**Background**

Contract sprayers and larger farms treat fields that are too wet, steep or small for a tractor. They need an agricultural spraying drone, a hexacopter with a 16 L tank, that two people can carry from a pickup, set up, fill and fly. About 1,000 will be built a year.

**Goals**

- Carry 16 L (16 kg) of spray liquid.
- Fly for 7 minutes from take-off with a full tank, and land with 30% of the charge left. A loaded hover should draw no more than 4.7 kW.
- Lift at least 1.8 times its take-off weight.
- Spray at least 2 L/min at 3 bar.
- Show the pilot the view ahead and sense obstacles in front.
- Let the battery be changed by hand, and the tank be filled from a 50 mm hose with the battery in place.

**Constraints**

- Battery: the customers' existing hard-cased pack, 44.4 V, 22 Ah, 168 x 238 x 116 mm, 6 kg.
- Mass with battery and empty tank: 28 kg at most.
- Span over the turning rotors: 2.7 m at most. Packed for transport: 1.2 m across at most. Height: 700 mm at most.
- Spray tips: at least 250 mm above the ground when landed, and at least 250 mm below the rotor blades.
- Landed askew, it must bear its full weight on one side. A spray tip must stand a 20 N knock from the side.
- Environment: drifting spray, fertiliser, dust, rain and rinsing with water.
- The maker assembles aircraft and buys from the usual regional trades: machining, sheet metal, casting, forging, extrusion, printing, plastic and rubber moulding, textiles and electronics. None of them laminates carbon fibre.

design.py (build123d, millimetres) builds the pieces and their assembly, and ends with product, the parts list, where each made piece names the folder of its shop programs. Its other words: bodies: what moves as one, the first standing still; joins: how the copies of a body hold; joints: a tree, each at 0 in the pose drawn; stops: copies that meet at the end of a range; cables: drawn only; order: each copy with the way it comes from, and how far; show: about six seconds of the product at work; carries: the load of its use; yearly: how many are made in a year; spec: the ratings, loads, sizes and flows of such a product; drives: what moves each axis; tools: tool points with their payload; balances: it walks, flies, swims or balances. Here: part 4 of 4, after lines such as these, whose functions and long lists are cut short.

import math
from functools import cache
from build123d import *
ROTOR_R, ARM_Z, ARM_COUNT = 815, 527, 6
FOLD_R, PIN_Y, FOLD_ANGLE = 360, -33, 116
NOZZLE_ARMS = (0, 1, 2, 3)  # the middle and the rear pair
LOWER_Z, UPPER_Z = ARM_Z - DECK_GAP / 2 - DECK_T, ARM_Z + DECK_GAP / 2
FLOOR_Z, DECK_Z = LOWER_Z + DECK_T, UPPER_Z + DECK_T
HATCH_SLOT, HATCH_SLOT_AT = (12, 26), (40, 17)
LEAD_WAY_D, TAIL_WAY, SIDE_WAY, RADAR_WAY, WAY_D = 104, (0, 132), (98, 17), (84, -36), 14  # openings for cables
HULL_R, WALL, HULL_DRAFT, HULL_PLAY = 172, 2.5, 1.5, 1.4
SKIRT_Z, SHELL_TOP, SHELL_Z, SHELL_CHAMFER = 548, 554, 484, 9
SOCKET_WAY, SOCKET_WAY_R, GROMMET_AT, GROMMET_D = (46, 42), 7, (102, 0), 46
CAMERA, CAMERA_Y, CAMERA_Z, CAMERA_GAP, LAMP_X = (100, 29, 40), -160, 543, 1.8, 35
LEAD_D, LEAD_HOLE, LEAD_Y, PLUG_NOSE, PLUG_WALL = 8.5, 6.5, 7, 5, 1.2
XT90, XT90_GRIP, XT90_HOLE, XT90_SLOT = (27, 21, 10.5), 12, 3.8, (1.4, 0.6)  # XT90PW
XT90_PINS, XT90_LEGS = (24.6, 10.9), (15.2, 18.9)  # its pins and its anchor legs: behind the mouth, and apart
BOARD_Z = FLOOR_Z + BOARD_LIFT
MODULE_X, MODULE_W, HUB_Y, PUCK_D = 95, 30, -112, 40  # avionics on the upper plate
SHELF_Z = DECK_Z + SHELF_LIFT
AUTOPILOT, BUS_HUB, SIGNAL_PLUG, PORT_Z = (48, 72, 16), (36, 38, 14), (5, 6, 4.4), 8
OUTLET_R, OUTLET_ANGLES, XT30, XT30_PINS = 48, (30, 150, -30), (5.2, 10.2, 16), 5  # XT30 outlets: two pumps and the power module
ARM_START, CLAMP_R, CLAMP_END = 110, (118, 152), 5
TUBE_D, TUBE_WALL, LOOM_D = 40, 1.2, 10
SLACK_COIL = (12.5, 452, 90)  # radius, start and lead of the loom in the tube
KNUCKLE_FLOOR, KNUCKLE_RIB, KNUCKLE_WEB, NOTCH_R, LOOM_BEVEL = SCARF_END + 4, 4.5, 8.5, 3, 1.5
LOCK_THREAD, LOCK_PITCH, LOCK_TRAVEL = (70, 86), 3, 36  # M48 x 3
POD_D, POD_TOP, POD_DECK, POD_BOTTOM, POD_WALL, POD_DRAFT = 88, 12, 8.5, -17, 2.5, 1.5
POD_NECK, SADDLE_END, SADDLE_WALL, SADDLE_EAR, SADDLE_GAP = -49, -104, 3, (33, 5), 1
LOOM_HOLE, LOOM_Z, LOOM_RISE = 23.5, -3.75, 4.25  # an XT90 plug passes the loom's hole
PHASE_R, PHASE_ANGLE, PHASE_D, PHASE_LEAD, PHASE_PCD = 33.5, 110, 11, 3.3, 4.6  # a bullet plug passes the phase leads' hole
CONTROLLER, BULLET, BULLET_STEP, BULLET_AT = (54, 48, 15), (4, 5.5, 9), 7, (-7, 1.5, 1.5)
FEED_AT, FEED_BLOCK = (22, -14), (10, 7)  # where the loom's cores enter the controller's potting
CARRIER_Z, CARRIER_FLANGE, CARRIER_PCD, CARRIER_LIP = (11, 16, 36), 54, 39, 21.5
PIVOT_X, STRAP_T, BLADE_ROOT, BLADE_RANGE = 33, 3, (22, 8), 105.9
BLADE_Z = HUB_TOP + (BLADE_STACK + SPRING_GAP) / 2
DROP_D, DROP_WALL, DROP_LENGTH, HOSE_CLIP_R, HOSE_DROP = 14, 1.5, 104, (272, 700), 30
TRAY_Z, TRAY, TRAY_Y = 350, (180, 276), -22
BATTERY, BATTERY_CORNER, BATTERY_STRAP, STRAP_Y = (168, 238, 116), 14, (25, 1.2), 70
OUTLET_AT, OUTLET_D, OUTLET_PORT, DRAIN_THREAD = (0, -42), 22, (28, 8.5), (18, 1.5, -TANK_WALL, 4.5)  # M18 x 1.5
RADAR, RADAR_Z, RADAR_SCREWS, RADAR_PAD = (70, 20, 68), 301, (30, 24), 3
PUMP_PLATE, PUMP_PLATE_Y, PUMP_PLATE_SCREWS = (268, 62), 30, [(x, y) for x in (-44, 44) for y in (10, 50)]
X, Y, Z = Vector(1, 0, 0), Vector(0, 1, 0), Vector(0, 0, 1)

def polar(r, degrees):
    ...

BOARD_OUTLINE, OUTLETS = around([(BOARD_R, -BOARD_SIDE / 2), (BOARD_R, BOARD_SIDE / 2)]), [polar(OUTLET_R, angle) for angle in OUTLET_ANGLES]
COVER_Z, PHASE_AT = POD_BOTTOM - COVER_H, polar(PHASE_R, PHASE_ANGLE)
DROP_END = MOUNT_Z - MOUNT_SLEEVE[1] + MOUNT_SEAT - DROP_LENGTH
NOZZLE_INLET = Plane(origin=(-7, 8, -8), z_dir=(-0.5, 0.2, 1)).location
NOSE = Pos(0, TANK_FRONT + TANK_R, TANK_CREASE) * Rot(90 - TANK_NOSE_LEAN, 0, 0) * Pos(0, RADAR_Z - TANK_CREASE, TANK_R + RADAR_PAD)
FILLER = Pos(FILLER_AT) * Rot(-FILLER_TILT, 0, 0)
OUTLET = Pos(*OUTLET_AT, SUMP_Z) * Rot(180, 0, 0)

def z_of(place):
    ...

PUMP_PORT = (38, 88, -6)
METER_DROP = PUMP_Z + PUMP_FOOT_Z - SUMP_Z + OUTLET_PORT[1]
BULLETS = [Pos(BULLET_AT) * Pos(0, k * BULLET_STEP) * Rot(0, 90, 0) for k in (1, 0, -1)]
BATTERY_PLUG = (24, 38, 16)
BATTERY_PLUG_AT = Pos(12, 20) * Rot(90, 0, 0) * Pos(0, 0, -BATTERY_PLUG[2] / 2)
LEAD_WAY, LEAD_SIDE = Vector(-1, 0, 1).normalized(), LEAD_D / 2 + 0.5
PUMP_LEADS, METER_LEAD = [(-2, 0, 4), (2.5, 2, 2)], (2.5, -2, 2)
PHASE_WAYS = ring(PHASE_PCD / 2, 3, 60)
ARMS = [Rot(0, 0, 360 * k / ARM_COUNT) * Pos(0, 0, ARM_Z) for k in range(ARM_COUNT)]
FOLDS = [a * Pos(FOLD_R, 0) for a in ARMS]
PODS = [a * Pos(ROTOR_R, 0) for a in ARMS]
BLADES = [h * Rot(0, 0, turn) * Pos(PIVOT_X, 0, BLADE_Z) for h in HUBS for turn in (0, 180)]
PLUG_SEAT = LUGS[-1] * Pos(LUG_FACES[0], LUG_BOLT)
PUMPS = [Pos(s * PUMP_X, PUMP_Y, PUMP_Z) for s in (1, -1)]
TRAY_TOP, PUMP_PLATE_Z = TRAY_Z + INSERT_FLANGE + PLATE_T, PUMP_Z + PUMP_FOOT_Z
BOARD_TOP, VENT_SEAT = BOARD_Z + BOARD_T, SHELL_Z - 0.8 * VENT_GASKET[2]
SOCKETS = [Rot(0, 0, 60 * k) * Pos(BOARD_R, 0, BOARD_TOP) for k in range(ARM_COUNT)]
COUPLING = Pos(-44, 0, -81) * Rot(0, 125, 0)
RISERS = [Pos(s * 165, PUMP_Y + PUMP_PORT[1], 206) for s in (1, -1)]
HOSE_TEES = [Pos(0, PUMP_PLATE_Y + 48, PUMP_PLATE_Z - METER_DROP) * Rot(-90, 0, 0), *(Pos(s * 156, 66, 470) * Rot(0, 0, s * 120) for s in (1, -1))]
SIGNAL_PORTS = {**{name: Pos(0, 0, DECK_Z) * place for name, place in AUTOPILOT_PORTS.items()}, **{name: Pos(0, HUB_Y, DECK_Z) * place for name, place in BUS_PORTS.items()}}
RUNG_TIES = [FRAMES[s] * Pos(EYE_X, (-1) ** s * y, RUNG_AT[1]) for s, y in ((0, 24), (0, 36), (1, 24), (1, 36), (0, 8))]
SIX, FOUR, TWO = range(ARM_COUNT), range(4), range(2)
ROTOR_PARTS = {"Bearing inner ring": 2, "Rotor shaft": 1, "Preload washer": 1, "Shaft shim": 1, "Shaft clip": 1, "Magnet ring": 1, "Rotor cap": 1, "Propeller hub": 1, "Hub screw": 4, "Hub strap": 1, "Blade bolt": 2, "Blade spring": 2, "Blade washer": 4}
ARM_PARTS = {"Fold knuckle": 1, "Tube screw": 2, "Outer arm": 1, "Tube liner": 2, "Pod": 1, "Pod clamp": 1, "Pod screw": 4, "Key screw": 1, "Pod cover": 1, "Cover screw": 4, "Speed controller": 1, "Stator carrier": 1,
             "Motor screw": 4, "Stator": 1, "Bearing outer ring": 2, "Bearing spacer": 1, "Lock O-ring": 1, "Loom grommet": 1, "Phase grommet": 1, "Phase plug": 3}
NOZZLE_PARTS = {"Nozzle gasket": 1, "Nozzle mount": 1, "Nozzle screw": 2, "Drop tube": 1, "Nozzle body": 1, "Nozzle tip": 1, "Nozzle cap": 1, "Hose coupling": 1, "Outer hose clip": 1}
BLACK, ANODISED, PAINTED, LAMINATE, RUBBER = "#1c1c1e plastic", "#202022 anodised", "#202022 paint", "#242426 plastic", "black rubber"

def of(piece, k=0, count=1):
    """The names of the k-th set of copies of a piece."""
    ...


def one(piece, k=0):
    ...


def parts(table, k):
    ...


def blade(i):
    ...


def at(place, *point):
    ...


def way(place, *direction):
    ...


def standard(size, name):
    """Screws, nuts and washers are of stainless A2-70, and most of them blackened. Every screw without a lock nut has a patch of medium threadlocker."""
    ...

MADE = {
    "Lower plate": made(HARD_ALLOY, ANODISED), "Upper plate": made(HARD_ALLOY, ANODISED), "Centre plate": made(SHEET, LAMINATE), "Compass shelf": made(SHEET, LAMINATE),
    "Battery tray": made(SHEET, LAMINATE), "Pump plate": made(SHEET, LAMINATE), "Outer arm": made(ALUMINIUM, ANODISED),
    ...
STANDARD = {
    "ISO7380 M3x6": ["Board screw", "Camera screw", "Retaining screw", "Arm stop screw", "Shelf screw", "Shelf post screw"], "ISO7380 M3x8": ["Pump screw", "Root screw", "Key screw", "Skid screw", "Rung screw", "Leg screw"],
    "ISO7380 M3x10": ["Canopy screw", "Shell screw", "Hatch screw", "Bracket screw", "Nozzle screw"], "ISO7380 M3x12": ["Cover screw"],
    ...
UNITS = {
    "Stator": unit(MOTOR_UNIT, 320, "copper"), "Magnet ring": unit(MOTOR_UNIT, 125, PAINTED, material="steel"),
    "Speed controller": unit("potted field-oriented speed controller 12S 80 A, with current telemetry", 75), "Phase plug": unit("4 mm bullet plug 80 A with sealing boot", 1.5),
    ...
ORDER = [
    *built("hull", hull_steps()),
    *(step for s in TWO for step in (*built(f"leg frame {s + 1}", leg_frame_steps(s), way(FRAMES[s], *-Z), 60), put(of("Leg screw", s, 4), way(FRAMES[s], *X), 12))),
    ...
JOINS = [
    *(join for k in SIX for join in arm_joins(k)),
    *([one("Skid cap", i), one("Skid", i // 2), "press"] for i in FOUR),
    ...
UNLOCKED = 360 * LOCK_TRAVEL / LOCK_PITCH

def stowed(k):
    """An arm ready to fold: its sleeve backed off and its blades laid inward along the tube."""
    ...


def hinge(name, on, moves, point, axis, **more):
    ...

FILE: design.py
JOINTS = [
    *(hinge(f"fold {k + 1}", "frame", f"arm {k + 1}", at(FOLDS[k], 0, PIN_Y), -Z, range=[0, FOLD_ANGLE], holds_by=[one("Lock sleeve", k), one("Fold root", k)],
            after={**stowed(k), **stowed((k - 1) % 6), f"fold {(k - 1) % 6 + 1}": 85}) for k in SIX),
    *({"name": f"lock {k + 1}", "type": "screw", "on": f"arm {k + 1}", "moves": f"sleeve {k + 1}", "at": FOLDS[k].position, "axis": way(ARMS[k], *X), "pitch": LOCK_PITCH,
       "range": [0, UNLOCKED], "comes_out": True, "holds_by": [one("Lock O-ring", k), one("Lock sleeve", k)]} for k in SIX),
    *(hinge(f"rotor {k + 1}", f"arm {k + 1}", f"rotor {k + 1}", at(PODS[k], 0, 0, BLADE_Z), (-1) ** k * Z) for k in SIX),
    *(hinge(f"blade {i + 1}", f"rotor {i // 2 + 1}", f"blade {i + 1}", b.position, Z, range=[-BLADE_RANGE, BLADE_RANGE], holds_by=[one("Blade washer", 2 * i), blade(i)]) for i, b in enumerate(BLADES)),
    *(hinge(f"pump {i + 1}", "frame", f"pump {i + 1}", PUMPS[i].position, Y) for i in TWO),
    {"name": "filler", "type": "screw", "on": "frame", "moves": "filler cap", "at": FILLER.position, "axis": z_of(FILLER), "pitch": 5, "range": [0, 900], "comes_out": True},
    {"name": "drain", "type": "screw", "on": "frame", "moves": "strainer cap", "at": OUTLET.position, "axis": -Z, "pitch": DRAIN_THREAD[1], "range": [0, 1800], "comes_out": True},
]


def cable(d, finish, *points, start=None, end=None):
    """Through points on the frame, or (body, point) pairs."""
    points = [p if isinstance(p[0] if isinstance(p, tuple) else None, str) else ("frame", p) for p in points]
    spots = [Vector(p) for _, p in points]
    steps = [(b - a).normalized() for a, b in zip(spots, spots[1:])]
    ways = [Vector(start) if start else steps[0], *((a + b).normalized() for a, b in zip(steps, steps[1:])), Vector(end) if end else steps[-1]]
    return {"d": d, "finish": finish, "through": [[body, p, w] for (body, _), p, w in zip(points, spots, ways)]}


def plugged(name, d, finish, *points, end=None):
    """A lead from the back of a signal plug."""
    place = SIGNAL_PORTS[name]
    return cable(d, finish, at(place, SIGNAL_PLUG[0], 0, SIGNAL_PLUG[2] / 2), *points, start=way(place, *X), end=end)


def port_back(name):
    return at(SIGNAL_PORTS[name], SIGNAL_PLUG[0], 0, SIGNAL_PLUG[2] / 2)


def down_slot(name):
    """Where a lead from the flight controller's side passes the centre plate."""
    back = port_back(name)
    return math.copysign(HATCH_SLOT_AT[0], back.X), back.Y, DECK_Z - 2


CORE_D, SIGNAL_D, SIGNAL_SIDE = 4.5, 2.5, 2.7  # the loom's two 12 AWG silicone cores, and its signal lead beside them
# In the hull each core has a service loop: it runs a sixth of a turn round the board, to the socket that faces the next arm, so its plug lifts out through the hatch
HULL_LOOPS = {
    1: [(98.5, 4, -3), (89.5, 15, -4), (71.5, 47, -9.5), (59.5, 67, -10.5), (47, 73, -8), (38, 71.5, -6.5)],
    -1: [(99, 3.5, 3), (89, 16, 5.5), (74, 45, 0), (66.5, 62, -2.5), (58, 67, -4.5), (48, 66, -5.5)],
}
# In the pod the cores loop round one side of the controller's top, and the phase leads round the other; the cover comes down 30 mm on them
POD_LOOPS = {
    1: [(-33.5, 0.5, 0.5), (-22.5, -8.5, 2), (-11.5, -27.5, 0), (1, -33.5, -0.5), (11, -31, 0), (18.5, -20.5, 0.5)],
    0: [(-31.5, -5, 4.5), (-12, -30, 4), (8.5, -35, 3.5), (19, -25, 4)],
    -1: [(-37, -4.5, 1), (-28.5, -13.5, 2), (-18.5, -28.5, -1), (0.5, -37, -6), (16, -32.5, -2), (22.5, -23.5, 0.5)],
}
PHASE_LOOPS = [
    [(12.5, 13.5, 2), (15.5, 24.5, -0.5), (10.5, 32.5, -9), (-0.5, 33.5, -12), (-9, 31.5, -6.5)],
    [(13.5, 6, 4), (19, 20, 3), (14.5, 32, -10.5), (-2, 36, -14.5), (-13, 33.5, -3.5)],
    [(16, -0.5, 2), (22.5, 17.5, 3), (17, 34.5, -9.5), (-1, 37, -10), (-9, 35, -3)],
]


def arm_cables(k):
    arm, a, p, socket = f"arm {k + 1}", ARMS[k], PODS[k], SOCKETS[(k + 1) % ARM_COUNT]
    # One sleeve holds the twisted power pair and the signal lead. It ends in a grommet at each end; three set turns in the outer tube give the slack for folding and draw it back again.
    (radius, first, lead), level, mouth, out = SLACK_COIL, LOOM_Z + LOOM_RISE, POD_NECK + 4, way(a, *X)
    coil = [(arm, at(a, first + lead * i / 6, *polar(radius, 270 + 60 * i))) for i in range(19)]
    in_pod = lambda *points: [(arm, at(p, *point)) for point in points]
    yield cable(LOOM_D, RUBBER, *(at(a, x, 0, 0) for x in (ARM_START, ARM_START + 8, CLAMP_R[1], FOLD_R - 30)), (arm, at(a, FOLD_R + KNUCKLE_FLOOR + 6, 0, 0)), *coil, *in_pod((-66, 0, level), (POD_NECK - 4, 0, level), (mouth, 0, level)))
    for e, colour in POLES:
        yield cable(CORE_D, colour, at(a, ARM_START, 0, -e * CORE_D / 2), *(at(a, *point) for point in HULL_LOOPS[e]), at(socket, XT90_GRIP, e * XT90_PINS[1] / 2, XT90[2] / 2), start=-out, end=way(socket, *-X))
        yield cable(CORE_D, colour, *in_pod((mouth, e * CORE_D / 2, level), *POD_LOOPS[e], (FEED_AT[0] - e * CORE_D / 2, FEED_AT[1], level)), start=out, end=way(p, *Y))
    yield cable(SIGNAL_D, "white plastic", *in_pod((mouth, 0, level + SIGNAL_SIDE), *POD_LOOPS[0], (*FEED_AT, level + SIGNAL_SIDE)), start=out, end=way(p, *Y))
    yield plugged(f"motor {k + 1}", SIGNAL_D, "white plastic", down_slot(f"motor {k + 1}"), at(a, 72, -2, 12), at(a, 94, -SIGNAL_SIDE, 5), at(a, ARM_START, -SIGNAL_SIDE, 0), end=out)
    for place, loop, (u, v) in zip(BULLETS, PHASE_LOOPS, PHASE_WAYS[::-1]):
        through_deck = [(PHASE_AT[0] + u, PHASE_AT[1] + v, z) for z in ((POD_DECK + POD_TOP) / 2, CARRIER_Z[1] - 2.5)]
        yield cable(PHASE_LEAD, RUBBER, *in_pod(at(place, 0, 0, BULLET[2]), *loop, *through_deck), start=out, end=Z)
    if k in NOZZLE_ARMS:
        tee, e = HOSE_TEES[1 + k // 2], (-1) ** (k + 1)
        yield cable(6, HOSE, at(tee, 19 * e, 0, 0), at(a, 205, 0, -HOSE_DROP - 8), at(a, HOSE_CLIP_R[0] - 15, 0, -HOSE_DROP), at(a, HOSE_CLIP_R[0] + 15, 0, -HOSE_DROP),
                    at(a, FOLD_R, PIN_Y + 8, -38), (arm, at(a, FOLD_R + 110, 0, -33)),
                    (arm, at(a, HOSE_CLIP_R[1] - 20, 0, -HOSE_DROP)), (arm, at(a, HOSE_CLIP_R[1] + 6, 0, -HOSE_DROP)), (arm, at(p, -82, 0, -47)), (arm, at(p * COUPLING, 0, 0, -17)), start=way(tee, e, 0, 0), end=way(p * COUPLING, *Z))
        yield cable(6, HOSE, (arm, at(p * COUPLING, 0, 0, 17)), (arm, at(p, -20, 8, -118)), (arm, at(p * Pos(0, 0, DROP_END) * NOZZLE_INLET, 0, 0, 22)), start=way(p * COUPLING, *Z), end=-way(p * NOZZLE_INLET, *Z))


def through_floor(s, x, y):
    """A lead's way down through a side way of the lower plate, and through the shell's grommet under it."""
    return [(s * (SIDE_WAY[0] + x), SIDE_WAY[1] + y, z) for z in (FLOOR_Z + 3, SHELL_Z + 8, SHELL_Z - 2)]


def side_cables(i):
    """A pump's two hoses, its supply and its command. Both pumps draw at -x, so the left one's hoses cross behind it."""
    s, port = 1 - 2 * i, PUMPS[i].position + Vector(0, *PUMP_PORT[1:])
    x, y = OUTLETS[i]
    suction, pressure = ([], []) if i == 0 else ([(-70, 92, 182), (-132, 113, 172), (-161, 88, 166)], [(-35, 88, 156), (-60, 114, 150), (-150, 124, 150), (-181, 100, 154)])
    eye = lambda dy: [at(RUNG_TIES[2 * i + 1], 0, s * dy, z) for z in (14, 3, -6)]
    down = lambda dy: [(s * 114, 28 + dy, 450), *eye(dy), (s * 186, 44 + dy, 292), (s * 192, 42 + dy, 250), (s * 156, 12 + dy, 188), (s * 122, -8 + dy, 170)]
    yield cable(8, HOSE, at(HOSE_TEES[0], 19 * s, 0, 0), *suction, port - X * PUMP_PORT[0], start=s * X, end=X)
    yield cable(8, HOSE, port + X * PUMP_PORT[0], *pressure, at(RISERS[i], 0, 0, -20), at(RISERS[i], 0, 0, -1), start=X, end=Z)
    yield cable(8, HOSE, at(RISERS[i], 0, 0, 1), at(RISERS[i], 0, 0, 20), (s * 180, 34, 262), *(at(RUNG_TIES[2 * i], 0, 0, z) for z in (-14, -3, 3, 14)), (s * 166, 46, 405), at(HOSE_TEES[1 + i], 0, 0, -24), at(HOSE_TEES[1 + i], 0, 0, -5), start=Z, end=Z)
    yield cable(4, RUBBER, (x, y, BOARD_TOP + XT30[2]), (s * 46, 24, 542), (s * 61, 24, 547), (s * 82, 20, 543), (s * 93, 18, 533), *through_floor(s, *PUMP_LEADS[0][:2]), *down(-1.5), start=Z)
    yield plugged(f"pump {i + 1}", 2, "white plastic", down_slot(f"pump {i + 1}"), (s * 58, 28, 545), (s * 94, 25, 532), *through_floor(s, *PUMP_LEADS[1][:2]), *down(2))


HOSE, DECK_LINE = "#e6e6e6 plastic", DECK_Z + PORT_Z
POLES = ((1, "red rubber"), (-1, RUBBER))
# The battery's leads are taped together all the way and change sides under the board, which leaves under 2 uT across the compass in a full hover
PACK_LEADS = {1: [(117, -147.5, 421), (181, -101, 429.5), (197.5, -48.5, 439)], -1: [(121, -135.5, 418.5), (173.5, -94.5, 427), (187.5, -48, 438.5)]}
LEAD_RISE = {1: [(117.5, -25.5, 449), (111.5, -7.5, 471.5)], -1: [(110.5, -19.5, 444), (112, 2, 469.5)]}
LEAD_TWIST = {
    1: [(86, -6, 495), (50.5, -7, 491), (31, 3, 491), (16.5, 5.5, 493), (4, 6.5, 502)],
    -1: [(88.5, 3.5, 493.5), (58.5, 2, 493.5), (40, -1, 499), (15.5, -5, 495.5), (4.5, -6.5, 502)],
}
# Supply: battery 44.4 V (50.4 V full), with its own fuse -> anti-spark plug -> two 6 AWG leads -> power board. A full hover draws 117 A; plug, leads and board bear 180 A for good and 300 A for ten seconds.
#         The speed controllers report their currents, and the flight controller caps the sum at 300 A, which lifts 1.9 times the take-off weight.
#         There is no stop button: the pilot disarms by radio, and pulling the plug cuts every drive.
#         The flight controller is set to stop the motors by itself if the radio link is lost on the ground.
# 44.4 V rail: six XT90 outlets, 19.3 A in hover and 68 A peak each -> 12 AWG pair in each arm's loom -> 80 A speed controller -> three bullet plugs and 14 AWG phase leads -> stator.
#              two fused XT30 outlets, 1.4 A each and 2.5 A at most -> pumps; one fused XT30 outlet, 1 A -> power module.
# 12 V rail, 2 A, from the power module: bus hub -> radar, camera and lamps, radio receiver. 5 V rail, 3 A: flight controller -> satellite receiver, status lamp, flowmeter.
# Signals: CAN from the flight controller to each speed controller, the hub, radar and satellite receiver; a pulse-width lead to each pump; pulses from the flowmeter;
#          video from the camera through the hub to the radio. The motors have no brakes or encoders.
# Liquid: sump -> strainer -> flowmeter -> both pumps -> a reducing tee on each side -> four nozzles with size 015 tips, 2.4 L/min at 3 bar. The anti-drip valves shut when the pumps stop.
CABLES = [
    *(c for k in SIX for c in arm_cables(k)), *(c for i in TWO for c in side_cables(i)),
    *(cable(LEAD_D, colour, at(PLUG_SEAT, 4 * e, 20 - 3 * e, 21), *LEAD_RISE[e], *(Vector(GROMMET_AT[0], -e * LEAD_SIDE, SHELL_Z + WALL / 2) + t * LEAD_WAY for t in (-3, 3)), *LEAD_TWIST[e], (0, e * LEAD_Y, BOARD_Z),
            start=way(PLUG_SEAT, *Z), end=Z) for e, colour in POLES),
    *(cable(LEAD_D, colour, (BATTERY[0] / 2 - 7, TRAY_Y - BATTERY[1] / 2 + 7, 415 - 8 * e), *PACK_LEADS[e], at(PLUG_SEAT * BATTERY_PLUG_AT, BATTERY_PLUG[0], -8 * e, BATTERY_PLUG[2] / 2),
            start=(1, -0.6, 0), end=way(PLUG_SEAT, *-X)) for e, colour in POLES),
    cable(4, RUBBER, (*OUTLETS[2], BOARD_TOP + XT30[2]), (43, -24, 552), (57, -17, 563), (MODULE_X - MODULE_W / 2, -9, DECK_LINE - 2), start=Z, end=X),
    plugged("supply", 3, RUBBER, (MODULE_X - MODULE_W / 2, 2, DECK_LINE), end=X), plugged("radio", 3, RUBBER, (MODULE_W / 2 - MODULE_X, 0, DECK_LINE)),
    plugged("hub supply", 3, RUBBER, (58, -106, DECK_LINE + 2), (96, -60, DECK_LINE + 2), (MODULE_X + 5, -19, DECK_LINE - 2), end=Y),
    plugged("hub radio", 3, RUBBER, (-55, -100, DECK_LINE + 2), (-88, -56, DECK_LINE + 2), (-MODULE_X, -19, DECK_LINE), end=Y),
    plugged("hub", 3, RUBBER, port_back("autopilot")), plugged("satellite", 3, RUBBER, (0, 56, 576), (0, 42, SHELF_Z + 6), (0, PUCK_D / 2, SHELF_Z + 6), end=-Y), plugged("camera", 3, RUBBER, (0, CAMERA_Y, DECK_LINE - 2)),
    plugged("lamp", 2.5, RUBBER, (-26, 100, DECK_LINE + 1), (-8, 128, DECK_LINE + 1), (*TAIL_WAY, UPPER_Z), (*TAIL_WAY, LOWER_Z), (*TAIL_WAY, SHELL_Z)),
    plugged("radar", 4, RUBBER, (46, -92, DECK_LINE + 2), (76, -48, DECK_LINE + 5), (*RADAR_WAY, UPPER_Z), *((SIDE_WAY[0], -SIDE_WAY[1], z) for z in (FLOOR_Z + 6, SHELL_Z + 8, SHELL_Z - 2)), (100, -34, 466), (104, -68, 452), (126, -94, 404),
            (166, -108, 345), (181, -112, 295), (176, -122, 252), (140, -158, 226), (82, -182, 228), (48, -201, 268), (44, -203, 322), (14, -202, 353), at(NOSE, 0, RADAR[2] / 2 + 7, 9.5), end=-Z),
    plugged("flowmeter", 2, RUBBER, down_slot("flowmeter"), (58, 16, 544), (97, 13, 532), *through_floor(1, *METER_LEAD[:2]), (106, 20, 468), (140, 12, 400), *(at(RUNG_TIES[4], 0, 0, z) for z in (12, 3, -8)),
            (178, 2, 258), (130, -22, 212), (60, -6, 194), (18, PUMP_PLATE_Y, PUMP_PLATE_Z - 8), end=-X),
    cable(8, HOSE, at(OUTLET, 0, -OUTLET_PORT[0], OUTLET_PORT[1]), (0, PUMP_PLATE_Y - 28, PUMP_PLATE_Z - METER_DROP)),
]


def each(name, count, value):
    return {f"{name} {i + 1}": value(i) for i in range(count)}


def working(turns):
    return {**each("rotor", 6, lambda i: 360 * turns), **each("pump", 2, lambda i: 360 * turns)}


product = {
    "name": "Six-rotor 16 L crop-spraying drone",
    "yearly": 1000,
    "balances": True,
    "pieces": {
        **{name: {"folder": name.lower().replace(" ", "_"), **words} for name, words in MADE.items()},
        **{name: standard(size, name) for size, names in STANDARD.items() for name in names},
        **UNITS,
    },
    "bodies": {
        "frame": ["Lower plate-1"],
        **each("arm", 6, lambda k: parts(ARM_PARTS, k) + parts(NOZZLE_PARTS, k) * (k in NOZZLE_ARMS)),
        **each("sleeve", 6, lambda k: of("Lock sleeve", k)),
        **each("rotor", 6, lambda k: parts(ROTOR_PARTS, k)),
        **each("blade", 12, lambda i: [blade(i)]),
        **each("pump", 2, lambda i: of("Pump rotor", i)),
        "filler cap": ["Filler cap-1", "Filler gasket-1"],
        "strainer cap": ["Strainer cap-1", "Strainer gasket-1", "Strainer screen-1"],
    },
    "joins": JOINS,
    "joints": JOINTS,
    "stops": [
        *({"joint": f"fold {k + 1}", "at": 0, "between": [one("Fold knuckle", k), one("Fold root", k)]} for k in SIX),
        *({"joint": f"fold {k + 1}", "at": FOLD_ANGLE, "between": [one("Outer arm", k), one("Stow clip", (k - 1) % 6)]} for k in SIX),
        *({"joint": f"lock {k + 1}", "at": 0, "between": [one("Lock sleeve", k), one("Fold root", k)]} for k in SIX),
        *({"joint": f"blade {i + 1}", "at": e * BLADE_RANGE, "between": [blade(i), one("Propeller hub", i // 2)]} for i in range(12) for e in (1, -1)),
    ],
    "drives": [
        *({"joint": f"rotor {k + 1}", "by": [one("Stator", k), one("Magnet ring", k)], "rated": 2.6, "peak": 6.5, "speed": 4440 * 6, "brake": False} for k in SIX),
        *({"joint": f"pump {i + 1}", "by": [one("Pump", i), one("Pump rotor", i)], "rated": 0.15, "peak": 0.3, "speed": 3000 * 6, "brake": False} for i in TWO),
    ],
    "tools": [{"on": "Tank-1", "at": [0, 20, 290], "payload_kg": 16}],
    "carries": [{"on": ["Tank-1"], "newtons": 157}],
    "cables": CABLES,
    "order": ORDER,
    "show": [
        {"move": working(1), "seconds": 1},
        {"move": working(8), "seconds": 3, "steady": True},
        {"move": {name: value for k in SIX for name, value in stowed(k).items()}, "seconds": 1},
        {"move": each("fold", 6, lambda k: FOLD_ANGLE), "seconds": 1.5},
        {"move": each("fold", 6, lambda k: 0), "seconds": 1.5},
        {"move": {name: 0 for k in SIX for name in stowed(k)}, "seconds": 1},
    ],
    "spec": {
        "grams": 26000,
        "volts": 44.4,
        "watts": 5200,
        "run_hours": 0.12,
        "flows": [{"of": "water", "in": at(FILLER, 0, 0, 5), "out": at(OUTLET, 0, 4 - OUTLET_PORT[0], OUTLET_PORT[1]), "bore": 6}],
        "loads": [{"on": "Propeller hub-1", "newtons": 147, "way": Z}],
    },
}
